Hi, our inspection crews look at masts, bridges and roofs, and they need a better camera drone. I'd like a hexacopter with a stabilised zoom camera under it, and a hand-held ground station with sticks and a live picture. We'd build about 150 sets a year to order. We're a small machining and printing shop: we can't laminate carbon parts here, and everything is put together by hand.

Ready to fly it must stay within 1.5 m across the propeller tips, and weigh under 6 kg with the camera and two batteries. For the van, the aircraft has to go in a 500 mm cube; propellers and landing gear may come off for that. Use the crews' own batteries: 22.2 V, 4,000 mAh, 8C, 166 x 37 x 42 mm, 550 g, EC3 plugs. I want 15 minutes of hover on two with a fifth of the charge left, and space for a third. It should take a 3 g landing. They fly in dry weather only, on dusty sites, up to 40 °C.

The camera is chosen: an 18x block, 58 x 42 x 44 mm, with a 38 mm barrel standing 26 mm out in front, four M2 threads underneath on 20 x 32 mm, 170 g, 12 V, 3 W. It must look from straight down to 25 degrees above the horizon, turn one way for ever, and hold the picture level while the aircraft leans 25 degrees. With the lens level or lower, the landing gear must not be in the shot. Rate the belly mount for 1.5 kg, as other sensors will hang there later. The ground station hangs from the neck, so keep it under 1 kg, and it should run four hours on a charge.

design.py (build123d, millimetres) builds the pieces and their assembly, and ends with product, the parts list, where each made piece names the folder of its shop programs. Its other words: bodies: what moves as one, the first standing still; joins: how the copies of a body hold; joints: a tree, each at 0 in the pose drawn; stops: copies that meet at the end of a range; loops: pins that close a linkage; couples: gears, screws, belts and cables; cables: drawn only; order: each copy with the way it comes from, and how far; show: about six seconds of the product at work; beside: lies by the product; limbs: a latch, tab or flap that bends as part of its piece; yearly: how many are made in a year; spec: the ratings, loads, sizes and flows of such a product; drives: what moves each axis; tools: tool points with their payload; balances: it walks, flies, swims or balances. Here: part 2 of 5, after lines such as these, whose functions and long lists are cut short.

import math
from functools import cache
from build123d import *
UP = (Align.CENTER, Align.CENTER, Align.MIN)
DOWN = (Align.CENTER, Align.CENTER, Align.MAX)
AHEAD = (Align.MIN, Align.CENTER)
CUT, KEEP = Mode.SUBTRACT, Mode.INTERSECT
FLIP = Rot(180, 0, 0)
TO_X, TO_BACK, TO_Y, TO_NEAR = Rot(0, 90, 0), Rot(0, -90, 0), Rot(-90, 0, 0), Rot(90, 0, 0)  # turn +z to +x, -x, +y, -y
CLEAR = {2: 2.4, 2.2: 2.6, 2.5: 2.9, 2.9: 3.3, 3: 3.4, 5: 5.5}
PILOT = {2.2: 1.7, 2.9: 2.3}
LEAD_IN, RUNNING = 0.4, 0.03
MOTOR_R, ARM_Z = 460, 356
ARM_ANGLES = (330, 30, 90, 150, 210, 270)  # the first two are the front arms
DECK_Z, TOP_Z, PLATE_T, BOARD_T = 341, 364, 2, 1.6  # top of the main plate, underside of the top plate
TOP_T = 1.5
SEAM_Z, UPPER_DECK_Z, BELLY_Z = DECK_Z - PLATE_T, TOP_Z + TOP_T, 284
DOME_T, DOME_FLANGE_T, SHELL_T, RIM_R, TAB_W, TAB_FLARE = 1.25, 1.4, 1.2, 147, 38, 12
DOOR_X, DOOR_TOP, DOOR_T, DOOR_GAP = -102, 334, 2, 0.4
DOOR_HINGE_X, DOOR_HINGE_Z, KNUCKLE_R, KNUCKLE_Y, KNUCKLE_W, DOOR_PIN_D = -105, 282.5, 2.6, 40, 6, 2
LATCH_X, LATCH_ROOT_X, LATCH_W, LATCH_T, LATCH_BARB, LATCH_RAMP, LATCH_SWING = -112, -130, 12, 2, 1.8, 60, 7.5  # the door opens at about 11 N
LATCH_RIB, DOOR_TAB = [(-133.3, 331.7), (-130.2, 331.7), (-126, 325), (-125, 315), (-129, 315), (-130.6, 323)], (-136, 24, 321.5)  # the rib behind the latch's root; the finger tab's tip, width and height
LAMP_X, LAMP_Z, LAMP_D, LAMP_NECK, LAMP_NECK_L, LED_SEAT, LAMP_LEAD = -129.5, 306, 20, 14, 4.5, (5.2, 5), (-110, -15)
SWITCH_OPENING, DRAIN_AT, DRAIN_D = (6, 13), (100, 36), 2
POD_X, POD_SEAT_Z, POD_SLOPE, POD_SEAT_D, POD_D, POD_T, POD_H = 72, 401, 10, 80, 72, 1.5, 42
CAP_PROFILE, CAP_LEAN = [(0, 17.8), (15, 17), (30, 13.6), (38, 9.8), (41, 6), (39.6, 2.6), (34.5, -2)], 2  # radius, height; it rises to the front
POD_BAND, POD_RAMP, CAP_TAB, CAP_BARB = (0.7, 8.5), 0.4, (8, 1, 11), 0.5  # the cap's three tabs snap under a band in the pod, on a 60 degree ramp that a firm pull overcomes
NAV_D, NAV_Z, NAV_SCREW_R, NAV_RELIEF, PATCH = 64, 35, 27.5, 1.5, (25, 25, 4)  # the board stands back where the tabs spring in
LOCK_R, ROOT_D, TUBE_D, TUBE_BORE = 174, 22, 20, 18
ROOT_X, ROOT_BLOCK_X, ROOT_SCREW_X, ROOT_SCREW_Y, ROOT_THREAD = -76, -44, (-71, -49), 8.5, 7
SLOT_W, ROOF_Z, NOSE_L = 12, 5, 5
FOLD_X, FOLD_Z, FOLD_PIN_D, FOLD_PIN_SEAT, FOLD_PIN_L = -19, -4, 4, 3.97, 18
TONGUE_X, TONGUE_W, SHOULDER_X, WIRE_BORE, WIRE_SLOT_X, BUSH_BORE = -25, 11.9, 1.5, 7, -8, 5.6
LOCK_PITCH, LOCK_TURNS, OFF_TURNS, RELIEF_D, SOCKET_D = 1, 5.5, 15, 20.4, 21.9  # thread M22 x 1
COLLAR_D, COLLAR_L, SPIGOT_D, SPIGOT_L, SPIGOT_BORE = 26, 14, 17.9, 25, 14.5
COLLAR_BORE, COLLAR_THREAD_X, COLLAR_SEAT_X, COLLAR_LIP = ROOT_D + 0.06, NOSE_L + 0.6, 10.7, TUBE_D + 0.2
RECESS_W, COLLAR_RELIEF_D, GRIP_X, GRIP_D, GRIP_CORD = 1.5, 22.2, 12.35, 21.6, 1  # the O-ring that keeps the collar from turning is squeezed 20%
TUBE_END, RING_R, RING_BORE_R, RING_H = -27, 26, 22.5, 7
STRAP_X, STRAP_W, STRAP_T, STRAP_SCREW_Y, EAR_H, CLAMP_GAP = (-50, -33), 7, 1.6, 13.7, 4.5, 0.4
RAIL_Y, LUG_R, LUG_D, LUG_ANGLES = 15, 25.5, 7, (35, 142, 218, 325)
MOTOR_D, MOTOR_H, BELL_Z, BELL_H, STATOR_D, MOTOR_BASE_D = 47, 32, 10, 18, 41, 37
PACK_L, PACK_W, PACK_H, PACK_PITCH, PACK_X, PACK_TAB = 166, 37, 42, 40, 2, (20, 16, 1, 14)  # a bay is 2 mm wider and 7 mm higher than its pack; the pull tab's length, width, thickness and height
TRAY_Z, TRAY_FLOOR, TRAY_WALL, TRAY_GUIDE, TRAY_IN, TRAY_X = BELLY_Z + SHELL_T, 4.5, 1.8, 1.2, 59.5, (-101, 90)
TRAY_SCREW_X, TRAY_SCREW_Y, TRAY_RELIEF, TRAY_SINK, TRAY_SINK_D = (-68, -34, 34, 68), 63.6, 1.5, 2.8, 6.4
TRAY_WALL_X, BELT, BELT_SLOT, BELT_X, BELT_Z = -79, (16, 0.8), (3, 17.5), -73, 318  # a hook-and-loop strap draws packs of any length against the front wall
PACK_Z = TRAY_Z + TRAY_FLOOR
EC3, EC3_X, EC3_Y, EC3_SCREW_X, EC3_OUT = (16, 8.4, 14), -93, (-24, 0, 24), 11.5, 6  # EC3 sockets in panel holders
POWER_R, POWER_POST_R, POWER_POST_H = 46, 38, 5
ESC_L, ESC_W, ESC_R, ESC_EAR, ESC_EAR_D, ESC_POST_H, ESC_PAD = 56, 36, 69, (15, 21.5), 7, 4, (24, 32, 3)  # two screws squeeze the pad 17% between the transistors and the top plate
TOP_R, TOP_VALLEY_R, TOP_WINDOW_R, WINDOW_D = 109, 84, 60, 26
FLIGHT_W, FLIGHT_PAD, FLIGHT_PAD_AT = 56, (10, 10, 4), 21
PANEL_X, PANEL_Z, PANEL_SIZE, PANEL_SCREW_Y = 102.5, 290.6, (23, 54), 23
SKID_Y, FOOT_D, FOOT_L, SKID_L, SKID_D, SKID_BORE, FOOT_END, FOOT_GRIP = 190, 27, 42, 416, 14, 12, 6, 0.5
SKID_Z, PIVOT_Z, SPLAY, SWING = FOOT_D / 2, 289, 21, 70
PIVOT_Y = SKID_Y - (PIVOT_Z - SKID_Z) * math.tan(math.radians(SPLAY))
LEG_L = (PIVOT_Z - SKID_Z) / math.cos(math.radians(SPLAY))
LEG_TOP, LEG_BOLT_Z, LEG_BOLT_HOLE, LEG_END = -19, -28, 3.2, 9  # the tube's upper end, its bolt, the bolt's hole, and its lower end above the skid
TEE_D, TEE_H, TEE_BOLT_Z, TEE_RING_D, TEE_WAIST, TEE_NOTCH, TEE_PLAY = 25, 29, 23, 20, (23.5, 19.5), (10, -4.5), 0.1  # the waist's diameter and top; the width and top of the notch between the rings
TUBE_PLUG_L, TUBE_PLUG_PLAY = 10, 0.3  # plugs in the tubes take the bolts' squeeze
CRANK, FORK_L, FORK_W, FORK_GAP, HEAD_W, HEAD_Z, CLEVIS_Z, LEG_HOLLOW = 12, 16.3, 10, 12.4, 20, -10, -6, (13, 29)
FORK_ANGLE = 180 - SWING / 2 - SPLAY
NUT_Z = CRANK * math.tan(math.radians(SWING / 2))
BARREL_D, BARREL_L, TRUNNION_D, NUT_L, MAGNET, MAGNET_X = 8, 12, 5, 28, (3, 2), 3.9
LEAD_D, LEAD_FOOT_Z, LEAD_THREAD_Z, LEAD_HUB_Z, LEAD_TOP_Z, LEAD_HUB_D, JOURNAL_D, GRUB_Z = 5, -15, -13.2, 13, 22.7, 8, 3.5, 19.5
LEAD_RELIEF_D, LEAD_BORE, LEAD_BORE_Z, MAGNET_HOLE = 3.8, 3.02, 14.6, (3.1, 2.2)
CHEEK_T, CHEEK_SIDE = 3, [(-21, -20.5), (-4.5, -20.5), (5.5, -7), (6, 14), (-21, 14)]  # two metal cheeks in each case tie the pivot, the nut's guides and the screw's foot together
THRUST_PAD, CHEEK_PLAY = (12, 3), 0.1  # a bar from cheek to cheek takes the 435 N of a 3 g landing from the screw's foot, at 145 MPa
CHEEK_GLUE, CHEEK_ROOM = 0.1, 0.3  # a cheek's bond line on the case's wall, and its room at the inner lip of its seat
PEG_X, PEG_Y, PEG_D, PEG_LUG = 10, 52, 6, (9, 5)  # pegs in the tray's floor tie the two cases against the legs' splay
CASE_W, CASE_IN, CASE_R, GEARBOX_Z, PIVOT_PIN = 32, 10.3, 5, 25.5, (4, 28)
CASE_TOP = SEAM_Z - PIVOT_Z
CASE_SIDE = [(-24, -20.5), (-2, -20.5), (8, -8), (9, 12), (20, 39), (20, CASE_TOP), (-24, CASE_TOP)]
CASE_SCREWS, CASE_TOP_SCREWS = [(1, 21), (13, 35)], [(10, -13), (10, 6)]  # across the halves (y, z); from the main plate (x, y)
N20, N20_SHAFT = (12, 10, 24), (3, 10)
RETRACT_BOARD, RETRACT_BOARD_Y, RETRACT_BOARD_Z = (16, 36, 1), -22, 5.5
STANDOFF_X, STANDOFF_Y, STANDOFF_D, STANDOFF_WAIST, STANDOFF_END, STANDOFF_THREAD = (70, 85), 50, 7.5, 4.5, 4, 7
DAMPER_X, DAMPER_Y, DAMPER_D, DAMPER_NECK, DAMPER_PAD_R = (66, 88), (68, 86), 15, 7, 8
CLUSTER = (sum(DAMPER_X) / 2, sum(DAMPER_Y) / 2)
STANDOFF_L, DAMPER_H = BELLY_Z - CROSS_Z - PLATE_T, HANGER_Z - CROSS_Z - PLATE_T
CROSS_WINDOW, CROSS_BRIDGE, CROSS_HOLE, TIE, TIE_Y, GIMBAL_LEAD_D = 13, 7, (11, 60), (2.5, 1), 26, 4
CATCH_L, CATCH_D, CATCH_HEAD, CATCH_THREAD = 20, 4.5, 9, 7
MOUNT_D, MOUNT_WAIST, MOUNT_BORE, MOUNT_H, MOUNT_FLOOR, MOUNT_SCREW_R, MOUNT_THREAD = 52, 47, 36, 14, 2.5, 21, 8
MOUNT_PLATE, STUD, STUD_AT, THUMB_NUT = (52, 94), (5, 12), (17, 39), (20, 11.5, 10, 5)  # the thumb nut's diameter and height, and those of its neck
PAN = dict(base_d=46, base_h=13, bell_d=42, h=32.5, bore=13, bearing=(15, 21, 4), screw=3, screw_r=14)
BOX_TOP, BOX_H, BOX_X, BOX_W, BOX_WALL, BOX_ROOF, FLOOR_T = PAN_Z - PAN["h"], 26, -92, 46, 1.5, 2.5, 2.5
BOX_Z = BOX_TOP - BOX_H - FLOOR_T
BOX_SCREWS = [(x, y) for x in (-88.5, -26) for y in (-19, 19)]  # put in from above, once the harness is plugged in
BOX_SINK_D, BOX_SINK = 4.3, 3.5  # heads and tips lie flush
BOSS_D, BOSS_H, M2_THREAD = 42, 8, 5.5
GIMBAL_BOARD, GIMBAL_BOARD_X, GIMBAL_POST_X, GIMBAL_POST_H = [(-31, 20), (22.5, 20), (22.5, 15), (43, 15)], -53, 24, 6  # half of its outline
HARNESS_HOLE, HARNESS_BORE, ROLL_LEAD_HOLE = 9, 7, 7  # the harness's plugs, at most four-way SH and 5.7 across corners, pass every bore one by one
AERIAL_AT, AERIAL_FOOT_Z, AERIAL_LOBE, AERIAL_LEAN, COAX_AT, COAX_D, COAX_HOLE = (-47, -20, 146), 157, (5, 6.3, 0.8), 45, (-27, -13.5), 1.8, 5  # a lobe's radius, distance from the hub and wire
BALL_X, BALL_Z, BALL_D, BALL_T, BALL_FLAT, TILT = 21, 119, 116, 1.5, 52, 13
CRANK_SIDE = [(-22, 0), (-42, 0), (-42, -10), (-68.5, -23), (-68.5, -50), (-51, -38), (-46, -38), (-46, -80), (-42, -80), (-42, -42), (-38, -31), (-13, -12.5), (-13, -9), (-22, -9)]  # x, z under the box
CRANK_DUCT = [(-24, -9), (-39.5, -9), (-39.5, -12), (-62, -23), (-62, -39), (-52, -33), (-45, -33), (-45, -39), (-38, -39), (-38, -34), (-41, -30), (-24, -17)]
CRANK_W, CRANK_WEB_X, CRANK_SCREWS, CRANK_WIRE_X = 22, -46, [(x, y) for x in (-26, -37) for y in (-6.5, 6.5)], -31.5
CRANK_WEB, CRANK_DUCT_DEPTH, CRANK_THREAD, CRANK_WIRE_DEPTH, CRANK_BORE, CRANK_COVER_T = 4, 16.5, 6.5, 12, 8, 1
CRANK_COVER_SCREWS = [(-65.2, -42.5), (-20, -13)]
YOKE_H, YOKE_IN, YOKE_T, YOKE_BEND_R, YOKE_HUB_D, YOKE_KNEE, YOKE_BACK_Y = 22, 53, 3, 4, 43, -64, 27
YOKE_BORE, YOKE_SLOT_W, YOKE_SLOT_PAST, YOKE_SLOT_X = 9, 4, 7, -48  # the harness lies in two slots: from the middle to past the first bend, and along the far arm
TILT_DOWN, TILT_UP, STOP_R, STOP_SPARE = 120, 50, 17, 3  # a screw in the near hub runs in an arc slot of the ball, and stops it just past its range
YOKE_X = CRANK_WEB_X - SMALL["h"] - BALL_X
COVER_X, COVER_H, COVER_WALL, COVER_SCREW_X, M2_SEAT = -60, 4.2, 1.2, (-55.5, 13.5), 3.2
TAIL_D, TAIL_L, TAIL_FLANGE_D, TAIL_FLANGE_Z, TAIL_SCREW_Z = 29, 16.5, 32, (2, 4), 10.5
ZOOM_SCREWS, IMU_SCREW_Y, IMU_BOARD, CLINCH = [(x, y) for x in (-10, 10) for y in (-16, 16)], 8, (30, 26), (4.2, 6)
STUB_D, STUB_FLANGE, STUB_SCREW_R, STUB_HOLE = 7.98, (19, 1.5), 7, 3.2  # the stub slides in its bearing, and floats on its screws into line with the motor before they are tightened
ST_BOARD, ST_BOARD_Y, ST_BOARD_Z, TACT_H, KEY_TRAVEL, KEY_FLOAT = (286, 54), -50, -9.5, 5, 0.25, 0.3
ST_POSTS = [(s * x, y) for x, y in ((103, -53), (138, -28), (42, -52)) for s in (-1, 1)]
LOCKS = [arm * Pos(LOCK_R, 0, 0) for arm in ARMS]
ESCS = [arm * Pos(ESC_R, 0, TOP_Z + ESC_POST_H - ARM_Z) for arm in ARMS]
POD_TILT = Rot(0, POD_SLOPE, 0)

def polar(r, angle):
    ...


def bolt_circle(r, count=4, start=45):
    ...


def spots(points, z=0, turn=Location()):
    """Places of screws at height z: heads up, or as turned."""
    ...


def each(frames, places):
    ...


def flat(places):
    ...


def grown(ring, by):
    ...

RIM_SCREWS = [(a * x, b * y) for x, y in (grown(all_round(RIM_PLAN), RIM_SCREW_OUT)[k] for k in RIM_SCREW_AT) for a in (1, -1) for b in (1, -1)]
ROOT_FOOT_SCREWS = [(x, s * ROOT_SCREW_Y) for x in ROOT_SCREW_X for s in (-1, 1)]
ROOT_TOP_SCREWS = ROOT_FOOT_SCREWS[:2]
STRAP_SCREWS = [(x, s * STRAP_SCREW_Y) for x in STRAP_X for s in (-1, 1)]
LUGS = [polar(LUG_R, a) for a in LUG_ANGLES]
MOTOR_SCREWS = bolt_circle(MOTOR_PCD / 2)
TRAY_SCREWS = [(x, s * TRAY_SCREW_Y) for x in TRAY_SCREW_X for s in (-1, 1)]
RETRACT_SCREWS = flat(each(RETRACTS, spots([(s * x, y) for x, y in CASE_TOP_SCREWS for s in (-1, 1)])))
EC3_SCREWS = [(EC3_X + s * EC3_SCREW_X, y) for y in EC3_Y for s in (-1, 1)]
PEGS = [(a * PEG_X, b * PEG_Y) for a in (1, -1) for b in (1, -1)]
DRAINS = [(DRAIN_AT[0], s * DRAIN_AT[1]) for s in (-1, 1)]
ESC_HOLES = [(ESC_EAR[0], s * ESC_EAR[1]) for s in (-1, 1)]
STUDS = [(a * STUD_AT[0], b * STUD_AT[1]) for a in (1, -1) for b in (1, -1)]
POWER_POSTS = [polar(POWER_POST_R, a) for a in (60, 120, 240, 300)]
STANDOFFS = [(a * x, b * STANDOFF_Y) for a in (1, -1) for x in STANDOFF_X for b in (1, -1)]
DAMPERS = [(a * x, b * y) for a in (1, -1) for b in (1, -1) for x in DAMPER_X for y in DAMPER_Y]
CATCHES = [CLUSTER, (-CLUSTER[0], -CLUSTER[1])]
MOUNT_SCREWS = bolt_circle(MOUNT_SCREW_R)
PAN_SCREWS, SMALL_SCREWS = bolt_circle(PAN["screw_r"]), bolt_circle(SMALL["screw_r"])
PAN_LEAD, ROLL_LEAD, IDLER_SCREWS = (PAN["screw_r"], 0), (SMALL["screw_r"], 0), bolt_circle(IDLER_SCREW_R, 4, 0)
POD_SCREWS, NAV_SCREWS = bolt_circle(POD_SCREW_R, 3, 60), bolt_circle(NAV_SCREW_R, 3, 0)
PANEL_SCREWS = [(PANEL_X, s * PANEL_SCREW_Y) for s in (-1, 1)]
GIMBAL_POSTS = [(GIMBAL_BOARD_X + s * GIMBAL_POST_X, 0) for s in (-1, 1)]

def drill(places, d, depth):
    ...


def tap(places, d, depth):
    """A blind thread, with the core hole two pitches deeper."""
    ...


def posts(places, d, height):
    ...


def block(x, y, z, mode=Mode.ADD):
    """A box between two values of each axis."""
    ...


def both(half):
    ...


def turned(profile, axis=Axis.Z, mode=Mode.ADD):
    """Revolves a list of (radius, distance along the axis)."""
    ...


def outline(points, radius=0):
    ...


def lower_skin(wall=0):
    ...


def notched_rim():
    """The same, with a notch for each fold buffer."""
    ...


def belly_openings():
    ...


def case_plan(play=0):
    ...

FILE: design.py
def make_lower_shell():
    with BuildPart() as shell:
        with BuildSketch(Plane.XY.offset(SEAM_Z)):
            Circle(RIM_R + 20)
        extrude(amount=-SHELL_T)
        add(lower_skin())
        add(lower_skin(SHELL_T), mode=CUT)
        with BuildSketch(Plane.XY.offset(SEAM_Z - 80)):
            add(notched_rim())
        extrude(amount=80, mode=KEEP)
        block((-2 * RIM_R, DOOR_X), both(RIM_R), (BELLY_Z - 1, DOOR_TOP), CUT)
        with BuildSketch(Plane.XY.offset(BELLY_Z - 1)):
            with PolarLocations(PIVOT_Y, 2, 90), Locations(Rot(0, 0, -90)):
                add(case_plan(0.4))
        extrude(amount=SEAM_Z - BELLY_Z + 2, mode=CUT)
        with BuildSketch(Plane.XY.offset(BELLY_Z - 1)):
            add(belly_openings())
        extrude(amount=4, mode=CUT)
        drill(spots(STANDOFFS, TRAY_Z + 1), CLEAR[3], 4)
        drill(spots(PEGS, TRAY_Z + 1), PEG_D + 1, 4)
        drill(spots(DRAINS, TRAY_Z + 1), DRAIN_D, 4)
        drill(spots(RIM_SCREWS, SEAM_Z + 1), CLEAR[2], 3)
    return shell.part


def make_door():
    latch_z, barb_z, (tab_x, tab_w, tab_z) = DOOR_TOP - DOOR_GAP - LATCH_T, SEAM_Z + LATCH_BARB, DOOR_TAB
    ramp_z = barb_z - 1.7 * math.tan(math.radians(LATCH_RAMP))
    with BuildPart() as door:
        add(lower_skin())
        add(lower_skin(DOOR_T), mode=CUT)
        block((-2 * RIM_R, DOOR_X - DOOR_GAP), both(RIM_R), (BELLY_Z - 1, DOOR_TOP - DOOR_GAP), KEEP)
        posts([Pos(LAMP_X, 0, LAMP_Z) * TO_BACK], LAMP_D, LAMP_NECK_L)  # the lamp's seat
        drill([Pos(LAMP_X, 0, LAMP_Z) * TO_X], LAMP_D + 0.4, 4)
        drill([Pos(LAMP_X, 0, LAMP_Z) * TO_BACK], LAMP_NECK + 0.2, 6)
        block((LATCH_ROOT_X - 4.2, LATCH_X + 2), both(LATCH_W / 2), (latch_z, latch_z + LATCH_T))
        with BuildSketch(Plane.XZ):
            add(outline([(LATCH_X - 2, latch_z), (LATCH_X + 2, latch_z), (LATCH_X + 2, barb_z - 1.5), (LATCH_X + 0.6, barb_z), (LATCH_X - 0.3, barb_z), (LATCH_X - 2, ramp_z)]))
            add(outline(LATCH_RIB))
        extrude(amount=LATCH_W / 2, both=True)
        block((tab_x, LATCH_ROOT_X), both(tab_w / 2), (tab_z, tab_z + DOOR_T))
        block((tab_x, tab_x + 1.5), both(tab_w / 2), (tab_z, tab_z + 2 * DOOR_T))
        for side in (-1, 1):
            block((DOOR_HINGE_X - KNUCKLE_R - 1.5, DOOR_X), (side * (KNUCKLE_Y - DOOR_GAP), side * (KNUCKLE_Y + KNUCKLE_W + DOOR_GAP)), (BELLY_Z - 1, PACK_Z), CUT)
            with BuildSketch(Plane.XZ.offset(-side * (KNUCKLE_Y - DOOR_GAP - KNUCKLE_W / 2))):
                with Locations((DOOR_HINGE_X, DOOR_HINGE_Z)):
                    Circle(KNUCKLE_R)
                    Rectangle(2 * (BELLY_Z - DOOR_HINGE_Z), 4.5, align=(Align.CENTER, Align.MAX))  # the heel that stops it when open
                    Circle(DOOR_PIN_D / 2 + 0.12, mode=CUT)
            extrude(amount=KNUCKLE_W / 2, both=True)
    return door.part


def make_lamp_lens():
    with BuildPart() as lens:
        with BuildSketch(Plane.XZ):
            with BuildLine():
                Polyline((0, LAMP_D / 2), (0, LED_SEAT[1]), (LED_SEAT[0] / 2, LED_SEAT[1]), (LED_SEAT[0] / 2, -LAMP_NECK_L), (LAMP_NECK / 2 - LEAD_IN, -LAMP_NECK_L), (LAMP_NECK / 2, LEAD_IN - LAMP_NECK_L), (LAMP_NECK / 2, 0), (LAMP_D / 2, 0))
                RadiusArc((LAMP_D / 2, 0), (0, LAMP_D / 2), -LAMP_D / 2)
            make_face()
        revolve(axis=Axis.Z)
    return lens.part


@cache
def main_plate_windows():
    with BuildSketch() as windows:
        Circle(WINDOW_D / 2 + 5)
        with Locations(*(polar(r, a) for r, a in ((62, 0), (104, 0)))):
            Circle(WINDOW_D / 2)
        with Locations(*(polar(97, a) for a in (60, 120, 240, 300))):
            Circle(WINDOW_D / 2 + 2)
        with PolarLocations(72, 2, 30):
            SlotOverall(36, 20)
        with PolarLocations(72, 2, 150):
            SlotOverall(36, 20)
        with PolarLocations(PIVOT_Y - CRANK - 3.5, 2, 90):
            RectangleRounded(15, 12, 2)  # leads of the retract units
        with Locations(*((EC3_X, y) for y in EC3_Y)):
            RectangleRounded(EC3[0] + 0.4, EC3[1] + 0.4, 1.7)
        with Locations((LATCH_X + 0.8, 0)):
            RectangleRounded(4.4, LATCH_W + 4, 1.6)
    return windows.sketch


def make_main_plate():
    with BuildPart() as plate:
        with BuildSketch():
            add(notched_rim())
            add(main_plate_windows(), mode=CUT)
        extrude(amount=PLATE_T)
        for points, screw in ((RIM_SCREWS, 2), (flat(each(LOCKS, spots(ROOT_FOOT_SCREWS))) + EC3_SCREWS, 2.5), (TRAY_SCREWS + RETRACT_SCREWS, 2.9), ([*POWER_POSTS, LAMP_LEAD], 3)):
            drill(spots(points, PLATE_T), CLEAR[screw], PLATE_T)
    return plate.part


def make_top_plate():  # aluminium, as the speed controllers' heat sink
    with BuildPart() as plate:
        with BuildSketch():
            add(outline([polar(r, a + turn) for a in sorted(ARM_ANGLES) for r, turn in ((TOP_R, -7.5), (TOP_R, 7.5), (TOP_VALLEY_R, 30)) if a + turn != 180], 4))  # the receiver sits at the rear
            with PolarLocations(TOP_WINDOW_R, 6):
                Circle(WINDOW_D / 2, mode=CUT)
            Circle(WINDOW_D / 2 + 2, mode=CUT)
        extrude(amount=TOP_T)
        drill(spots(flat(each(LOCKS, spots(ROOT_TOP_SCREWS))), TOP_T), CLEAR[2.5], TOP_T)
        drill(spots(flat(each(ESCS, spots(ESC_HOLES))), TOP_T), CLINCH[0], TOP_T)
    return plate.part


def make_tray():
    rear, front = TRAY_X
    outer, ahead, gap = TRAY_IN + TRAY_WALL, PACK_X + PACK_L / 2, CASE_W / 2 + 0.5
    with BuildPart() as tray:
        with BuildSketch(Plane.XY.offset(TRAY_Z)):
            add(outline([(rear, -50), (rear + 10, -outer), (front, -outer), (front, -27), (PANEL_X + 4, -27), (PANEL_X + 4, -19), (front, -19),
                         (front, 19), (PANEL_X + 4, 19), (PANEL_X + 4, 27), (front, 27), (front, outer), (rear + 10, outer), (rear, 50)], 2))
            with GridLocations(42, PACK_PITCH, 3, 3):
                RectangleRounded(35, 27, 6, mode=CUT)
            with GridLocations(144, 28, 2, 3):
                RectangleRounded(16, 20, 5, mode=CUT)
        extrude(amount=TRAY_FLOOR)
        for side in (-1, 1):
            block(both(18), (side * (PEG_Y - PEG_D), side * TRAY_IN), (TRAY_Z, PACK_Z))
            with BuildSketch(Plane.XZ.offset(-side * (TRAY_IN + TRAY_WALL / 2))):
                add(outline([(TRAY_WALL_X, TRAY_Z), (-gap, TRAY_Z), (TRAY_SCREW_X[1] + 6, SEAM_Z), (TRAY_SCREW_X[0] - 6, SEAM_Z), (TRAY_WALL_X, SEAM_Z - 8)]))
                add(outline([(gap, TRAY_Z), (ahead, TRAY_Z), (TRAY_SCREW_X[3] + 6, SEAM_Z), (TRAY_SCREW_X[2] - 6, SEAM_Z)]))
                with Locations(*((x, (PACK_Z + SEAM_Z) / 2) for x in (-51, 51))):
                    RectangleRounded(24, 34, 6, mode=CUT)
                with Locations((BELT_X, BELT_Z)):
                    Rectangle(*BELT_SLOT, mode=CUT)
            extrude(amount=TRAY_WALL / 2, both=True)
            block(both(gap), (side * TRAY_IN, side * outer), (TRAY_Z, PACK_Z), CUT)  # the retract unit stands here
            with BuildSketch(Plane.YZ):  # clear of the tub's rounded edge
                add(outline([(side * (outer - TRAY_RELIEF), TRAY_Z), (side * outer, TRAY_Z), (side * outer, TRAY_Z + TRAY_RELIEF)]))
            extrude(amount=-rear, both=True, mode=CUT)
            block((TRAY_WALL_X, ahead), (side * (PACK_PITCH - TRAY_GUIDE) / 2, side * (PACK_PITCH + TRAY_GUIDE) / 2), (TRAY_Z, PACK_Z + 14))  # guide between two packs
            with BuildSketch(Plane.XZ.offset(-side * (KNUCKLE_Y + KNUCKLE_W / 2))):
                add(outline([(rear + 2, TRAY_Z), (rear + 2, PACK_Z), (DOOR_HINGE_X + 1, PACK_Z), (DOOR_HINGE_X - 2, DOOR_HINGE_Z + 1.5), (DOOR_X - DOOR_GAP, DOOR_HINGE_Z), (DOOR_X - DOOR_GAP, TRAY_Z)]))
                with Locations((DOOR_HINGE_X, DOOR_HINGE_Z)):
                    Circle(KNUCKLE_R + 0.1)
                    Circle(DOOR_PIN_D / 2 + 0.05, mode=CUT)
            extrude(amount=KNUCKLE_W / 2, both=True)
        block((ahead, ahead + 2), both(44), (TRAY_Z, PACK_Z + 14))
        posts(spots(TRAY_SCREWS, SEAM_Z), 8, 11)
        drill(spots(TRAY_SCREWS, SEAM_Z), PILOT[2.9], 11)
        posts(spots(PANEL_SCREWS, PANEL_Z), 6, PANEL_Z - TRAY_Z)
        drill(spots(PANEL_SCREWS, PANEL_Z), PILOT[2.2], PANEL_Z - TRAY_Z)
        drill(spots(STANDOFFS, PACK_Z), CLEAR[3], TRAY_FLOOR)
        drill(spots(STANDOFFS, PACK_Z), TRAY_SINK_D, TRAY_SINK)
        drill(spots(PEGS, PACK_Z), PEG_D + 0.3, TRAY_FLOOR)
    return tray.part


def make_pod():
    bore, (ledge, band) = POD_D / 2 - POD_T, POD_BAND
    with BuildPart() as pod:
        with Locations((0, 0, POD_H)):
            Cylinder(POD_D / 2, POD_H + 10, align=DOWN)
            Cylinder(bore, POD_H + 10, align=DOWN, mode=CUT)
        turned([(bore, POD_H), (bore - ledge + LEAD_IN, POD_H), (bore - ledge, POD_H - LEAD_IN), (bore - ledge, POD_H - band), (bore, POD_H - band - POD_RAMP)])
        with PolarLocations(NAV_SCREW_R, 3), Locations((0, 0, NAV_Z)):
            Cylinder(3, 8, align=DOWN)
            Box(POD_D / 2 - NAV_SCREW_R - 0.5, 6, 8, align=(Align.MIN, Align.CENTER, Align.MAX))
        split(bisect_by=Plane(POD_TILT), keep=Keep.TOP)
        with Locations(POD_TILT):
            Cylinder(POD_D / 2 + 1.5, POD_T, align=UP)
        posts(each([POD_TILT], spots(POD_SCREWS, 8)), 7, 8)
        drill(each([POD_TILT], spots(POD_SCREWS, 9)), PILOT[2.9], 10)
        drill([POD_TILT * Pos(0, 0, 2)], 36, 3)
        drill(spots(NAV_SCREWS, NAV_Z), PILOT[2.2], 8)
    return pod.part


def make_pod_cap():
    (ledge, band), (width, thick, length) = POD_BAND, CAP_TAB
    mouth = POD_D / 2 - POD_T - ledge
    neck = mouth - 0.15
    with BuildPart() as tabs:
        turned([(neck - thick, 0), (neck - thick, -length), (neck - 0.2, -length), (mouth + CAP_BARB, -band - 1), (mouth + CAP_BARB, -band - CAP_BARB * POD_RAMP / ledge - 0.05), (neck, 0.05 - band), (neck, 0)])
        with BuildSketch(), PolarLocations(mouth, 3, 60):
            Rectangle(10, width)
        extrude(amount=-length, mode=KEEP)
    with BuildPart() as beret:
        with BuildSketch(Plane.XZ):
            with BuildLine():
                outer = Spline(CAP_PROFILE, tangents=[(1, 0), (-1, -0.8)])
                inner = Spline([(0, CAP_PROFILE[0][1] - POD_T)] + grown(CAP_PROFILE, POD_T)[1:-1] + [(CAP_PROFILE[-1][0] - 2.4, CAP_PROFILE[-1][1])], tangents=[(1, 0), (-1, -0.8)])
                Line(outer @ 0, inner @ 0)
                Line(outer @ 1, inner @ 1)
            make_face()
        revolve(axis=Axis.Z)
    with BuildPart() as cap:
        with Locations(Rot(0, -CAP_LEAN, 0)):
            add(beret.part)
        split(bisect_by=Plane.XY, keep=Keep.TOP)
        turned([(neck - thick, 0), (POD_D / 2, 0), (POD_D / 2 + 2.6, 1.5), (neck - thick, 1.5)])
        add(tabs.part)
    return cap.part


def bare_board(sketch, holes=(), screw=2.2, thickness=BOARD_T):
    with BuildPart() as board:
        extrude(sketch, thickness)
        if holes:
            drill(spots(holes, thickness), CLEAR[screw], thickness)
    return board.part


def rounded_rectangle(length, width, radius=2):
    with BuildSketch() as sketch:
        RectangleRounded(length, width, radius)
    return sketch.sketch


POWER_OUTLINE = [polar(POWER_R, a) for a in range(15, 360, 30)]
NAV_OUTLINE = [polar(NAV_D / 2 + 1 - NAV_RELIEF * (a % 120 in (45, 75)), a) for a in range(15, 360, 30)]
PANEL_HOLES = [(0, y) for _, y in PANEL_SCREWS]
GIMBAL_HOLES = [(x - GIMBAL_BOARD_X, y) for x, y in GIMBAL_POSTS]
IMU_HOLES = [(0, s * IMU_SCREW_Y) for s in (-1, 1)]
ST_HOLES = [(x, y - ST_BOARD_Y) for x, y in ST_POSTS]


def make_power_board():
    return bare_board(outline(POWER_OUTLINE), POWER_POSTS, 3)


def make_speed_controller():
    with BuildSketch() as plan:
        RectangleRounded(ESC_L, ESC_W, 2)
        with Locations((ESC_EAR[0], 0)):
            SlotCenterToCenter(2 * ESC_EAR[1], ESC_EAR_D, 90)
        fillet([v for v in plan.vertices() if abs(abs(v.Y) - ESC_W / 2) < 0.01 and abs(v.X - ESC_EAR[0]) < ESC_EAR_D], 1.5)
    return bare_board(plan.sketch, ESC_HOLES, 3)


def make_flight_board():
    return bare_board(rounded_rectangle(FLIGHT_W, FLIGHT_W))


def make_navigation_board():
    return bare_board(outline(NAV_OUTLINE), NAV_SCREWS)


def make_belly_board():
    return bare_board(rounded_rectangle(*PANEL_SIZE), PANEL_HOLES)


def make_retract_board():
    return bare_board(rounded_rectangle(*RETRACT_BOARD[:2], 1), thickness=RETRACT_BOARD[2])


def make_gimbal_board():
    return bare_board(outline(GIMBAL_BOARD + [(x, -y) for x, y in GIMBAL_BOARD[::-1]], 2), GIMBAL_HOLES, 2)


def make_inertial_board():
    return bare_board(rounded_rectangle(*IMU_BOARD), IMU_HOLES, 3)


def make_station_board():
    return bare_board(rounded_rectangle(*ST_BOARD), ST_HOLES)


# Arms, along +x
FOLD_PIN = Pos(FOLD_X, ROOT_D / 2, FOLD_Z) * TO_Y


def make_hinge_root():
    foot, top = DECK_Z - ARM_Z, TOP_Z - ARM_Z
    with BuildPart() as root:
        block((ROOT_X, ROOT_BLOCK_X), both(ROOT_D / 2), (foot, top))
        turned([(0, ROOT_BLOCK_X), (ROOT_D / 2, ROOT_BLOCK_X), (ROOT_D / 2, NOSE_L - LEAD_IN), (ROOT_D / 2 - LEAD_IN, NOSE_L), (0, NOSE_L)], Axis.X)
        block((ROOT_X, NOSE_L), both(SLOT_W / 2), (foot, ROOF_Z), CUT)
        block((0, NOSE_L), both(ROOT_D), (foot, ROOF_Z), CUT)  # leaves the nose that the collar runs over
        with BuildSketch(Plane.XZ):
            with Locations((sum(ROOT_SCREW_X) / 2, -4)):
                RectangleRounded(14, 15, 3.5)
        extrude(amount=ROOT_D, both=True, mode=CUT)
        drill([FOLD_PIN], FOLD_PIN_SEAT, ROOT_D)
        tap(spots(ROOT_FOOT_SCREWS, foot, FLIP), 2.5, ROOT_THREAD)
        tap(spots(ROOT_TOP_SCREWS, top), 2.5, ROOT_THREAD)
    return root.part


SOCKET_TURNED = [(SOCKET_D / 2, TONGUE_X), (SOCKET_D / 2, SHOULDER_X), (RELIEF_D / 2, SHOULDER_X), (RELIEF_D / 2, NOSE_L + 0.3), (ROOT_D / 2, NOSE_L + 0.3), (ROOT_D / 2, COLLAR_SEAT_X - LEAD_IN), (ROOT_D / 2 - LEAD_IN, COLLAR_SEAT_X),
                 (TUBE_D / 2, COLLAR_SEAT_X), (TUBE_D / 2, COLLAR_L), (SPIGOT_D / 2, COLLAR_L), (SPIGOT_D / 2, COLLAR_L + SPIGOT_L - 0.6), (SPIGOT_D / 2 - 0.6, COLLAR_L + SPIGOT_L)]
SOCKET_HOLLOW_X = 8


def make_arm_socket():
    end = COLLAR_L + SPIGOT_L
    with BuildPart() as socket:
        turned([(WIRE_BORE / 2, TONGUE_X), *SOCKET_TURNED, (SPIGOT_BORE / 2, end), (SPIGOT_BORE / 2, SOCKET_HOLLOW_X), (WIRE_BORE / 2, SOCKET_HOLLOW_X)], Axis.X)
        with BuildSketch(Plane.XZ) as waste:
            add(outline([(TONGUE_X - 1, -ROOT_D), (TONGUE_X, -ROOT_D), (TONGUE_X, ROOF_Z), (NOSE_L + 0.3, ROOF_Z), (NOSE_L + 0.3, ROOT_D), (TONGUE_X - 1, ROOT_D)]))
            fillet(waste.vertices().sort_by_distance((TONGUE_X, ROOF_Z))[0], FOLD_X - TONGUE_X)
        extrude(amount=ROOT_D, both=True, mode=CUT)
        for side in (-1, 1):
            block((TONGUE_X, SHOULDER_X), (side * TONGUE_W / 2, side * ROOT_D), both(ROOT_D), CUT)
        block((TONGUE_X, WIRE_SLOT_X), both(WIRE_BORE / 2 + 0.1), both(ROOT_D), CUT)  # the wires pass over the pin here
        drill([FOLD_PIN], FOLD_PIN_D + RUNNING, ROOT_D)
    return socket.part


def make_lock_collar():
    outer, smooth = COLLAR_D / 2, COLLAR_BORE / 2
    with BuildPart() as collar:
        turned([(smooth + LEAD_IN, 0), (outer - LEAD_IN, 0), (outer, LEAD_IN), (outer, COLLAR_L - LEAD_IN), (outer - LEAD_IN, COLLAR_L),
                (COLLAR_LIP / 2, COLLAR_L), (COLLAR_LIP / 2, COLLAR_SEAT_X), (ROOT_D / 2, COLLAR_SEAT_X), (ROOT_D / 2, COLLAR_THREAD_X), (smooth, COLLAR_THREAD_X), (smooth, LEAD_IN)], Axis.X)
        drill([Pos(COLLAR_SEAT_X, 0, 0) * TO_X], COLLAR_RELIEF_D, RECESS_W)
        drill([Pos(GRIP_X + RECESS_W / 2, 0, 0) * TO_X], GRIP_D, RECESS_W)
    return collar.part


@cache
def cradle_plan():
    with BuildSketch() as plan:
        Circle(RING_R)
        with Locations((STRAP_X[0] - STRAP_W / 2, 0)):
            Rectangle(-STRAP_X[0] - 14, 2 * RAIL_Y, align=AHEAD)
        with Locations(*LUGS):
            Circle(LUG_D / 2)
        with Locations(*((x, 0) for x in STRAP_X)):
            SlotCenterToCenter(2 * STRAP_SCREW_Y, STRAP_W, 90)
        inner = [v for v in plan.vertices() if v.X > STRAP_X[0] and min(abs(math.dist((v.X, v.Y), p) - LUG_D / 2) for p in LUGS + STRAP_SCREWS) < 0.01 and (abs(abs(v.Y) - RAIL_Y) < 0.01 or abs(math.hypot(v.X, v.Y) - RING_R) < 0.01)]
        fillet(inner, 1.6)
        Circle(RING_BORE_R - 1.5, mode=CUT)
        with Locations((STRAP_X[1] + STRAP_W / 2 + 10, 0)):
            RectangleRounded(20, TUBE_D, 2, mode=CUT)
        with Locations((sum(STRAP_X) / 2, 0)):
            RectangleRounded(STRAP_X[1] - STRAP_X[0] - STRAP_W, TUBE_D + 0.4, 2, mode=CUT)
    return plan.sketch


def make_cradle():
    with BuildPart() as cradle:
        extrude(cradle_plan(), -RING_H)
        posts([Pos(x + STRAP_W / 2, 0, 0) * TO_X for x in STRAP_X], TUBE_D + 2 * STRAP_T, STRAP_W)  # saddles
        split(bisect_by=Plane.XY, keep=Keep.BOTTOM)
        drill([Pos(STRAP_X[1] + STRAP_W / 2 + 3, 0, 0) * TO_X], TUBE_D, 30)
        drill(spots(STRAP_SCREWS), CLEAR[2.5], RING_H)
        drill(spots(LUGS), 2.5, RING_H)
    return cradle.part


def make_strap():
    with BuildPart() as strap:
        with BuildSketch(Plane.YZ) as section:
            Circle(TUBE_D / 2 + STRAP_T)
            with Locations((0, CLAMP_GAP + EAR_H / 2)):
                Rectangle(2 * STRAP_SCREW_Y + STRAP_W, EAR_H)
            Circle(TUBE_D / 2, mode=CUT)
        extrude(amount=STRAP_W / 2, both=True)
        with BuildSketch(Plane.XY.offset(CLAMP_GAP)):
            SlotCenterToCenter(2 * STRAP_SCREW_Y, STRAP_W, 90)
        extrude(amount=TUBE_D, mode=KEEP)
        drill(spots([(0, s * STRAP_SCREW_Y) for s in (-1, 1)], CLAMP_GAP + EAR_H), CLEAR[2.5], EAR_H)
    return strap.part


def make_motor_plate():
    with BuildPart() as plate:
        with BuildSketch() as cross:
            Circle(MOTOR_BASE_D / 2 - 1)
            for angle in LUG_ANGLES:
                SlotCenterPoint(polar(LUG_R / 2, angle), polar(LUG_R, angle), LUG_D + 1)
            fillet([v for v in cross.vertices() if abs(math.hypot(v.X, v.Y) - MOTOR_BASE_D / 2 + 1) < 0.01 and abs(v.Y) > 0.01], 2)
            Circle(5, mode=CUT)
        extrude(amount=-PLATE_T)
        drill(spots(MOTOR_SCREWS), CLEAR[3], PLATE_T)
        drill(spots(LUGS), CLEAR[2.5], PLATE_T)
    return plate.part

# Legs. The retract's pieces are built about the pivot, with +y outward.
def make_retract_case(side):
    """side 1: the half that takes the screws' heads; -1: the half that they bite in."""
    board_w, board_l, board_t = RETRACT_BOARD
    motor_in, motor_out, bottom = -CRANK - N20[1] / 2 - 0.15, -CRANK + N20[1] / 2 + 0.15, CASE_SIDE[0][1]
    with BuildPart() as case:
        with BuildSketch(Plane.YZ):
            add(outline(CASE_SIDE))
        extrude(amount=side * CASE_W / 2)
        with BuildSketch(Plane.XY.offset(CASE_TOP)):
            add(case_plan())
        extrude(amount=-80, mode=KEEP)
        lug_top = BELLY_Z - PIVOT_Z - 0.3
        block((side * (PEG_X - PEG_LUG[0] / 2), side * (PEG_X + PEG_LUG[0] / 2)), (PEG_Y - PIVOT_Y - PEG_D / 2 - 1, RETRACT_BOARD_Y), (lug_top - PEG_LUG[1], lug_top))
        with Locations((side * PEG_X, PEG_Y - PIVOT_Y, lug_top)):
            Cylinder(PEG_D / 2, PACK_Z - BELLY_Z - 0.3, align=UP)
        chamfer(case.edges(Select.LAST).filter_by(GeomType.CIRCLE).sort_by(Axis.Z)[-1], 0.6)
        with BuildSketch(Plane.YZ):  # room for fork and nut
            add(outline([(-17.6, -13.4), (-6.4, -13.4), (-6.4, bottom), (25, bottom), (25, 11.5), (-2, 11.5), (-6, 14), (-17.6, 14)]))
        extrude(amount=CASE_IN, both=True, mode=CUT)
        block(both(CASE_IN), (-CRANK - THRUST_PAD[0] / 2 - 0.15, 0), (bottom, LEAD_FOOT_Z + 0.15), CUT)
        block((side * (CASE_IN - CHEEK_ROOM), side * (CASE_IN + CHEEK_T + CHEEK_GLUE)), (CHEEK_SIDE[0][0] - CHEEK_PLAY, CHEEK_SIDE[3][0] + CHEEK_PLAY), (bottom, CHEEK_SIDE[3][1]), CUT)  # the cheek slides in from below
        block(both(LEAD_HUB_D / 2 + 1.2), (-CRANK - LEAD_HUB_D / 2 - 1.5, -CRANK + LEAD_HUB_D / 2 + 1.2), (LEAD_HUB_Z, LEAD_TOP_Z + 0.3), CUT)
        block(both(N20[0] / 2 + 0.15), (motor_in, motor_out), (GEARBOX_Z, CASE_TOP), CUT)
        drill([Pos(0, -CRANK, GEARBOX_Z)], 4.4, GEARBOX_Z - LEAD_TOP_Z)
        drill([Pos(0, -CRANK, 0)], JOURNAL_D + 0.8, -LEAD_FOOT_Z)
        block(both(NUT_L / 2 + 0.3), (-CRANK - TRUNNION_D / 2 - 0.5, -CRANK + TRUNNION_D / 2 + 0.5), both(NUT_Z + TRUNNION_D / 2 + 0.5), CUT)
        block(both(board_w / 2 + 0.15), (RETRACT_BOARD_Y - 0.1, RETRACT_BOARD_Y + board_t + 0.1), (RETRACT_BOARD_Z - board_l / 2 - 0.1, RETRACT_BOARD_Z + board_l / 2 + 0.1), CUT)
        block(both(board_w / 2 - 1), (RETRACT_BOARD_Y, -17.4), (RETRACT_BOARD_Z - board_l / 2, LEAD_TOP_Z), CUT)
        block(both(4), (RETRACT_BOARD_Y, motor_in - 1.2), (LEAD_TOP_Z - 1, CASE_TOP), CUT)  # cable way
        block(both(6), (motor_out + 2, 8), (GEARBOX_Z + 2, CASE_TOP), CUT)
        drill([Pos(PIVOT_PIN[1] / 2 + 0.1, 0, 0) * TO_X], PIVOT_PIN[0] + 0.8, PIVOT_PIN[1] + 0.2)
        drill(spots([(side * x, y) for x, y in CASE_TOP_SCREWS], CASE_TOP), PILOT[2.9], 9)
        drill(spots([(side * ROOT_SCREW_Y, LOCK_R + ROOT_SCREW_X[0] - PIVOT_Y)], CASE_TOP), 5.6, 2)  # room for a screw of the arm's root
        across = [Pos(CASE_W / 2, y, z) * TO_X for y, z in CASE_SCREWS]
        drill(across, CLEAR[2.9] if side > 0 else PILOT[2.9], CASE_W / 2 + 10)
        drill(across, 6.2, CASE_W / 2 - 4)
    return case.part


def make_retract_cheek():
    """x and y are the retract's y and z."""
    width, thick = THRUST_PAD
    with BuildPart() as cheek:
        with BuildSketch():
            add(outline(CHEEK_SIDE, 1.5))
            with Locations((-CRANK, 0)):
                SlotCenterToCenter(2 * NUT_Z, TRUNNION_D + 2 * CHEEK_PLAY, 90, mode=CUT)
            with Locations((-CRANK, LEAD_FOOT_Z - thick / 2 + CHEEK_PLAY)):
                Rectangle(width + 2 * CHEEK_PLAY, thick + 2 * CHEEK_PLAY, mode=CUT)
        extrude(amount=CHEEK_T)
        drill([Pos(0, 0, CHEEK_T)], PIVOT_PIN[0] + RUNNING, CHEEK_T)
    return cheek.part


THRUST_PAD_L = 2 * (CASE_IN + CHEEK_T - CHEEK_PLAY)


def make_thrust_pad():
    with BuildPart() as pad:
        Box(THRUST_PAD_L, *THRUST_PAD)
    return pad.part


def make_lead_screw():  # M5
    hub, journal = LEAD_HUB_D / 2, JOURNAL_D / 2
    with BuildPart() as screw:
        turned([(0, LEAD_FOOT_Z), (journal - 0.3, LEAD_FOOT_Z), (journal, LEAD_FOOT_Z + 0.3), (journal, LEAD_THREAD_Z), (LEAD_D / 2, LEAD_THREAD_Z + 0.75), (LEAD_D / 2, LEAD_HUB_Z - 1.5), (LEAD_RELIEF_D / 2, LEAD_HUB_Z - 1.5), (LEAD_RELIEF_D / 2, LEAD_HUB_Z), (hub, LEAD_HUB_Z),
                (hub, LEAD_TOP_Z), (LEAD_BORE / 2, LEAD_TOP_Z), (LEAD_BORE / 2, LEAD_BORE_Z), (0, LEAD_BORE_Z)])
        drill([Pos(0, hub, GRUB_Z) * TO_Y], 2.5, hub)
    return screw.part


NUT_TURNED = [(TRUNNION_D / 2 - 0.3, NUT_L / 2), (TRUNNION_D / 2, NUT_L / 2 - 0.3), (TRUNNION_D / 2, BARREL_L / 2), (BARREL_D / 2, BARREL_L / 2)]
MAGNET_SEAT = Pos(MAGNET_X, -BARREL_D / 2, 0) * TO_NEAR


def make_drive_nut():
    with BuildPart() as nut:
        turned([(0, NUT_L / 2), *NUT_TURNED, *((r, -x) for r, x in NUT_TURNED[::-1]), (0, -NUT_L / 2)], Axis.X)
        drill([Pos(0, 0, BARREL_D / 2)], LEAD_D, BARREL_D)
        drill([MAGNET_SEAT], *MAGNET_HOLE)
    return nut.part


@cache
def leg_head():
    fork = flat(each([Rot(0, 0, FORK_ANGLE)], spots([(8, -FORK_W / 2), (FORK_L, -FORK_W / 2), (FORK_L, FORK_W / 2), (4, FORK_W / 2)])))
    with BuildSketch() as head:
        add(outline([(-TUBE_D / 2, -4), (-TUBE_D / 2, HEAD_Z), (TUBE_D / 2, HEAD_Z), (TUBE_D / 2, -2), (5, 5), *fork]))
        fillet(head.vertices().sort_by_distance(fork[-1])[0], 2.6)
        with Locations(polar(CRANK + 5, FORK_ANGLE)):
            SlotCenterToCenter(10.4, TRUNNION_D + 0.1, FORK_ANGLE, mode=CUT)
    return head.sketch


def make_leg_socket():
    end = LEG_TOP - SPIGOT_L
    with BuildPart() as socket:
        extrude(Plane.YZ * leg_head(), HEAD_W / 2, both=True)
        turned([(0, HEAD_Z), (TUBE_D / 2 - 0.1, HEAD_Z), (TUBE_D / 2 - 0.1, LEG_TOP), (SPIGOT_D / 2, LEG_TOP), (SPIGOT_D / 2, end + LEAD_IN), (SPIGOT_D / 2 - LEAD_IN, end), (0, end)])
        block(both(FORK_GAP / 2), both(TUBE_D), (CLEVIS_Z, FORK_L + 2), CUT)
        drill([Pos(0, 0, end) * FLIP], *LEG_HOLLOW)
        drill([Pos(HEAD_W / 2, 0, 0) * TO_X], PIVOT_PIN[0] + RUNNING, HEAD_W)
        drill([Pos(HEAD_W / 2, 0, LEG_BOLT_Z) * TO_X], LEG_BOLT_HOLE, HEAD_W)
    return socket.part


def make_leg_tube():
    with BuildPart() as tube:
        turned([(r / 2, z) for r, z in ((TUBE_BORE, LEG_TOP), (TUBE_D, LEG_TOP), (TUBE_D, LEG_END - LEG_L), (TUBE_BORE, LEG_END - LEG_L))])
        drill([Pos(TUBE_D, 0, LEG_BOLT_Z) * TO_X, Pos(0, TUBE_D, TEE_BOLT_Z - LEG_L) * TO_Y], LEG_BOLT_HOLE, 2 * TUBE_D)
    return tube.part


def make_skid_tube():
    half = SKID_L / 2 - FOOT_END
    with BuildPart() as tube:
        turned([(SKID_BORE / 2, -half), (SKID_D / 2, -half), (SKID_D / 2, half), (SKID_BORE / 2, half)], Axis.X)
        drill([Pos(0, SKID_D, 0) * TO_Y], LEG_BOLT_HOLE, 2 * SKID_D)
    return tube.part


TEE_TURNED = [(TEE_D / 2, -TEE_RING_D / 2), (TEE_D / 2, LEG_END), (TEE_WAIST[0] / 2, LEG_END), (TEE_WAIST[0] / 2, TEE_WAIST[1]), (TEE_D / 2, TEE_WAIST[1]), (TEE_D / 2, TEE_H - LEAD_IN), (TEE_D / 2 - LEAD_IN, TEE_H)]
TEE_BORE = [((TUBE_D + TEE_PLAY) / 2 + LEAD_IN, TEE_H), ((TUBE_D + TEE_PLAY) / 2, TEE_H - LEAD_IN), ((TUBE_D + TEE_PLAY) / 2, LEG_END), (0, LEG_END)]
TEE_BOLTS = [Pos(0, TEE_D / 2, TEE_BOLT_Z) * TO_Y, Pos(0, TEE_RING_D / 2, 0) * TO_Y]


def make_tee():
    """A 3 g landing on one foot of each skid puts 80 MPa on its socket."""
    with BuildPart() as tee:
        turned([(0, -TEE_RING_D / 2), *TEE_TURNED, *TEE_BORE])
        with BuildSketch(Plane.YZ):
            Circle(TEE_RING_D / 2)
            Rectangle(TEE_RING_D, LEG_END, align=(Align.CENTER, Align.MIN))
            with Locations((0, LEG_END)):
                Rectangle(2 * TEE_D, TEE_H, align=(Align.CENTER, Align.MIN))
        extrude(amount=TEE_D, both=True, mode=KEEP)
        block(both(TEE_NOTCH[0] / 2), both(TEE_D), (-TEE_D, TEE_NOTCH[1]), CUT)
        drill([Pos(TEE_D, 0, 0) * TO_X], SKID_D + TEE_PLAY, 2 * TEE_D)
        drill([place * Pos(0, 0, 1) for place in TEE_BOLTS], CLEAR[3], 2 * TEE_D)
    return tee.part


def make_tube_plug(bore):
    with BuildPart() as plug:
        Cylinder((bore - TUBE_PLUG_PLAY) / 2, TUBE_PLUG_L)
        chamfer(plug.edges().filter_by(GeomType.CIRCLE), LEAD_IN)
        drill([Pos(0, bore / 2, 0) * TO_Y], CLEAR[3], bore)
    return plug.part


def make_foot():
    """z = 0 is the mouth."""
    with BuildPart() as foot:
        Cylinder(FOOT_D / 2, FOOT_L, align=UP)
        fillet(foot.edges().filter_by(GeomType.CIRCLE), 3)
        Cylinder(SKID_D / 2 - FOOT_GRIP, FOOT_L - FOOT_END, align=UP, mode=CUT)
    return foot.part


# Damper mount
def make_standoff():
    r, end = STANDOFF_D / 2, STANDOFF_END
    with BuildPart() as standoff:
        with BuildSketch(Plane.XZ):
            with BuildLine():
                Polyline((r, end), (r, 0), (0, 0), (0, STANDOFF_L), (r, STANDOFF_L), (r, STANDOFF_L - end))
                ThreePointArc((r, end), (STANDOFF_WAIST / 2, STANDOFF_L / 2), (r, STANDOFF_L - end))
            make_face()
        revolve(axis=Axis.Z)
        tap([Pos(0, 0, STANDOFF_L), FLIP], 3, STANDOFF_THREAD)
    return standoff.part


RAIL_X = (CLUSTER[0] + CROSS_WINDOW / 2, DAMPER_X[1] + 3)  # the cross plate's outer rail


def make_cross_plate():
    (x0, x1), (y0, y1), r = DAMPER_X, DAMPER_Y, DAMPER_PAD_R
    half = [(RAIL_X[1], y0 - r - 8), (x1 + r, y0 - r), (x1 + r, y1 + r), (x0 - r, y1 + r), (x0 - r, y0 - r), (x0 - 2, y0 - r - 8)]
    window = STANDOFF_Y - 9 - CROSS_BRIDGE / 2
    with BuildPart() as plate:
        with BuildSketch():
            add(outline(half + [(x, -y) for x, y in half[::-1]], 6))
            with Locations((CLUSTER[0], 0)):
                with GridLocations(0, window + CROSS_BRIDGE, 1, 2):
                    RectangleRounded(CROSS_WINDOW, window, 4, mode=CUT)
                with GridLocations(0, 2 * CROSS_HOLE[1], 1, 2):
                    Circle(CROSS_HOLE[0] / 2, mode=CUT)
        extrude(amount=PLATE_T)
        drill(spots(DAMPERS[:8], PLATE_T), DAMPER_NECK, PLATE_T)
        drill(spots(STANDOFFS[:4], PLATE_T), CLEAR[3], PLATE_T)
        with BuildSketch():  # the catch pin's clearance hole
            with Locations(CLUSTER, (CLUSTER[0], -CLUSTER[1])):
                Circle(CATCH_D / 2 + 1.2)
        extrude(amount=PLATE_T, mode=CUT)
    return plate.part


def make_hanger_plate():
    (x0, x1), (y0, y1), r = DAMPER_X, DAMPER_Y, DAMPER_PAD_R
    quarter = [(30, 11), (x0 - 3, y0 - r), (x1 + r, y0 - r), (x1 + r, y1 + r), (x0 - r, y1 + r), (x0 - r - 2, y0 + 12), (MOUNT_PLATE[0] / 2, MOUNT_PLATE[1] / 2)]
    half = quarter + [(-x, y) for x, y in quarter[::-1]]
    with BuildPart() as plate:
        with BuildSketch():
            add(outline(half + [(x, -y) for x, y in half[::-1]], 6))
            Circle(WINDOW_D / 2, mode=CUT)
            with GridLocations(0, 62, 1, 2):
                RectangleRounded(18, 20, 4, mode=CUT)
        extrude(amount=PLATE_T)
        drill(spots(DAMPERS, PLATE_T), DAMPER_NECK, PLATE_T)
        drill(spots(MOUNT_SCREWS, PLATE_T), 7, PLATE_T)  # room for their heads
        drill(spots(STUDS, PLATE_T), STUD[0], PLATE_T)
        drill(spots(CATCHES, PLATE_T), CLEAR[2.5], PLATE_T)
    return plate.part


def make_mount_plate():
    """The gimbal's top, which four thumb nuts hold under the hanger plate."""
    with BuildPart() as plate:
        with BuildSketch():
            RectangleRounded(*MOUNT_PLATE, 8)
            Circle(10, mode=CUT)
        extrude(amount=PLATE_T)
        drill(spots(MOUNT_SCREWS, PLATE_T), CLEAR[3], PLATE_T)
        drill(spots(STUDS, PLATE_T), CLEAR[5], PLATE_T)
    return plate.part


CATCH_TURNED = [(CATCH_D / 2, 0), (CATCH_D / 2, 1.5 - CATCH_L), (CATCH_HEAD / 2, 1.5 - CATCH_L), (CATCH_HEAD / 2, 0.9 - CATCH_L), (2, -CATCH_L)]


def make_catch_pin():
    with BuildPart() as pin:
        turned([(0, 0), *CATCH_TURNED, (0, -CATCH_L)])
        tap([Location()], 2.5, CATCH_THREAD)
    return pin.part


MOUNT_TURNED = [(MOUNT_D / 2 - LEAD_IN, 0), (MOUNT_D / 2, LEAD_IN), (MOUNT_D / 2, 6), (MOUNT_WAIST / 2, 6), (MOUNT_WAIST / 2, MOUNT_H - 4), (MOUNT_D / 2, MOUNT_H - 4), (MOUNT_D / 2, MOUNT_H - LEAD_IN), (MOUNT_D / 2 - LEAD_IN, MOUNT_H)]


def make_pan_mount():
    with BuildPart() as mount:
        turned([(PAN["bore"] / 2, 0), *MOUNT_TURNED, (MOUNT_BORE / 2, MOUNT_H), (MOUNT_BORE / 2, MOUNT_FLOOR), (PAN["bore"] / 2, MOUNT_FLOOR)])
        drill(spots([*PAN_SCREWS, PAN_LEAD], MOUNT_FLOOR), CLEAR[3], MOUNT_FLOOR)
        tap(spots(MOUNT_SCREWS, MOUNT_H), 3, MOUNT_THREAD)
    return mount.part


# Pan link, about the pan axis
@cache
def box_plan(inset=0):
    with BuildSketch() as plan:
        with Locations((BOX_X + inset, 0)):
            Rectangle(-BOX_X - inset, BOX_W - 2 * inset, align=AHEAD)
        fillet(plan.vertices().group_by(Axis.X)[0], 4 - inset)
        Circle(BOX_W / 2 - inset)
    return plan.sketch


def make_gimbal_box():
    """z = 0 is the top, on the pan motor's rotor."""
    with BuildPart() as box:
        extrude(box_plan(), -BOX_H)
        with BuildSketch(Plane.XY.offset(-BOX_ROOF)) as room:
            add(box_plan(BOX_WALL))
            for x, y in BOX_SCREWS:  # bosses
                with Locations((x - 4 * (x < BOX_X + 5), y + math.copysign(4, y))):
                    RectangleRounded(15 if x < BOX_X + 5 else 6, 14, 2.4, mode=CUT)
            fillet([v for v in room.vertices() if v.X < -1 and (abs(abs(v.Y) - BOX_W / 2 + BOX_WALL) < 0.01 or abs(v.X - BOX_X - BOX_WALL) < 0.01)], 2.55)
        extrude(amount=-BOX_H, mode=CUT)
        posts(spots(GIMBAL_POSTS, -BOX_ROOF), 5.5, GIMBAL_POST_H)
        drill([Location()], PAN["bore"], BOX_ROOF)
        drill(spots(PAN_SCREWS), CLEAR[3], BOX_ROOF)
        drill(spots(BOX_SCREWS), CLEAR[2], BOX_H)
        drill(spots(BOX_SCREWS), BOX_SINK_D, BOX_SINK)
        tap(spots(GIMBAL_POSTS, -BOX_ROOF - GIMBAL_POST_H, FLIP), 2, M2_THREAD)
    return box.part


def make_box_floor():
    """z = 0 is the underside; the round well gives the slip ring's wires room."""
    with BuildPart() as floor:
        extrude(box_plan(), FLOOR_T)
        Cylinder(BOSS_D / 2, BOSS_H, align=DOWN)
        drill([Pos(0, 0, FLOOR_T)], BOSS_D - 2 * BOX_WALL, FLOOR_T + BOSS_H - BOX_WALL)
        drill(spots(BOX_SCREWS, FLOOR_T), 2, FLOOR_T)
        drill(spots(CRANK_SCREWS, FLOOR_T), CLEAR[2.5], FLOOR_T)
        drill([Pos(CRANK_WIRE_X, 0, FLOOR_T)], HARNESS_HOLE, FLOOR_T)
        drill([Pos(*COAX_AT, FLOOR_T)], COAX_HOLE, FLOOR_T)
    return floor.part


ROLL_FACE = Pos(CRANK_WEB_X, 0, BALL_Z - BOX_Z) * TO_BACK
CRANK_COVER_PLACES = [Pos(x, CRANK_W / 2, z) * TO_Y for x, z in CRANK_COVER_SCREWS]


@cache
def crank_side():
    with BuildSketch() as side:
        add(outline(CRANK_SIDE))
        for corner, radius in (((-68.5, -23), 6), ((-38, -31), 10), ((-42, -10), 2.6), ((-42, -42), 10)):
            fillet(side.vertices().sort_by_distance(corner)[0], radius)
        for corner in ((-51, -38), (-46, -38), (-22, -9)):
            fillet(side.vertices().sort_by_distance(corner)[0], 2.6)
    return side.sketch


def make_cranked_arm():
    """z = 0 is its top, under the box."""
    with BuildPart() as arm:
        extrude(Plane.XZ * crank_side(), CRANK_W / 2, both=True)
        with BuildSketch(Plane.XZ.offset(-CRANK_W / 2)):
            add(outline(CRANK_DUCT, 1.6))
        extrude(amount=CRANK_DUCT_DEPTH, mode=CUT)
        tap(spots(CRANK_SCREWS), 2.5, CRANK_THREAD)
        drill([Pos(CRANK_WIRE_X, 0, 0)], HARNESS_HOLE, CRANK_WIRE_DEPTH)
        drill(each([ROLL_FACE], spots(SMALL_SCREWS)), CLEAR[2.5], CRANK_WEB)
        drill([ROLL_FACE * Pos(*ROLL_LEAD)], ROLL_LEAD_HOLE, CRANK_WEB)
        drill([ROLL_FACE], CRANK_BORE, CRANK_WEB)
        tap(CRANK_COVER_PLACES, 2, M2_THREAD)
    return arm.part


def make_crank_cover():
    with BuildPart() as cover:
        with BuildSketch():
            add(crank_side())
            with Locations((0, -38)):
                Rectangle(2 * 50, 50, align=(Align.CENTER, Align.MAX), mode=CUT)
        extrude(amount=CRANK_COVER_T)
        drill(spots(CRANK_COVER_SCREWS, CRANK_COVER_T), CLEAR[2], CRANK_COVER_T)
    return cover.part


# Roll link and ball, about the ball's centre
YOKE_OUT = YOKE_IN + YOKE_T
YOKE_BACK = Pos(YOKE_X - YOKE_T, 0, 0) * TO_BACK
FAR_HUB, NEAR_HUB = Pos(0, YOKE_OUT, 0) * TO_Y, Pos(0, -YOKE_OUT, 0) * TO_NEAR
TAIL_SCREWS = [(s * TAIL_SCREW_Z, 0) for s in (-1, 1)]
COVER_SCREWS = [(x, 0) for x in COVER_SCREW_X]
STUB_SCREWS, STOP_SCREW = bolt_circle(STUB_SCREW_R, 3, 180), NEAR_HUB * Pos(0, STOP_R, 0)
YOKE_HOLES = each([YOKE_BACK, FAR_HUB], spots(SMALL_SCREWS))
YOKE_THREADS = {2: each([YOKE_BACK], spots(TAIL_SCREWS)) + each([FAR_HUB, NEAR_HUB], spots(COVER_SCREWS)), 2.5: [*each([NEAR_HUB], spots(STUB_SCREWS)), STOP_SCREW]}


def make_yoke():
    """Sheet with four bends of 45 degrees."""
    with BuildPart() as yoke:
        with BuildSketch() as plan:
            for depth, mode in ((YOKE_T, Mode.ADD), (0, CUT)):
                mitre = depth * math.tan(math.radians(22.5))
                half = [(YOKE_X - depth, YOKE_BACK_Y + mitre), (YOKE_KNEE - mitre, YOKE_IN + depth), (YOKE_HUB_D, YOKE_IN + depth)]
                add(outline(half + [(x, -y) for x, y in half[::-1]], YOKE_BEND_R + depth), mode=mode)
            Rectangle(2 * YOKE_HUB_D, 2 * YOKE_OUT, align=AHEAD, mode=CUT)
        extrude(amount=YOKE_H / 2, both=True)
        posts([FAR_HUB, NEAR_HUB], YOKE_HUB_D, YOKE_T)
        posts([YOKE_BACK], TAIL_D, YOKE_T)
        with BuildSketch():  # the harness's slots
            with Locations((YOKE_X, 0)):
                Rectangle(4 * YOKE_T, YOKE_BACK_Y + 2, align=(Align.CENTER, Align.MIN))
            with Locations(Pos(YOKE_X, YOKE_BACK_Y) * Rot(0, 0, 45)):
                Rectangle(2 * YOKE_SLOT_PAST, 4 * YOKE_T)
            with Locations((YOKE_SLOT_X, YOKE_IN)):
                Rectangle(-YOKE_SLOT_X, 4 * YOKE_T, align=AHEAD)
        extrude(amount=YOKE_SLOT_W / 2, both=True, mode=CUT)
        drill([YOKE_BACK, FAR_HUB, NEAR_HUB], YOKE_BORE, YOKE_T)
        drill(YOKE_HOLES, CLEAR[2.5], YOKE_T)
        for d, places in YOKE_THREADS.items():
            drill(places, d, YOKE_T)
    return yoke.part


def cover_plan(inset=0):
    with BuildSketch() as plan:
        Circle(YOKE_HUB_D / 2 - inset)
        with Locations((COVER_X + inset, 0)):
            Rectangle(-COVER_X - inset, YOKE_H - 2 * inset, align=AHEAD)
        fillet([v for v in plan.vertices() if abs(v.Y) > 1], 2)
    return plan.sketch
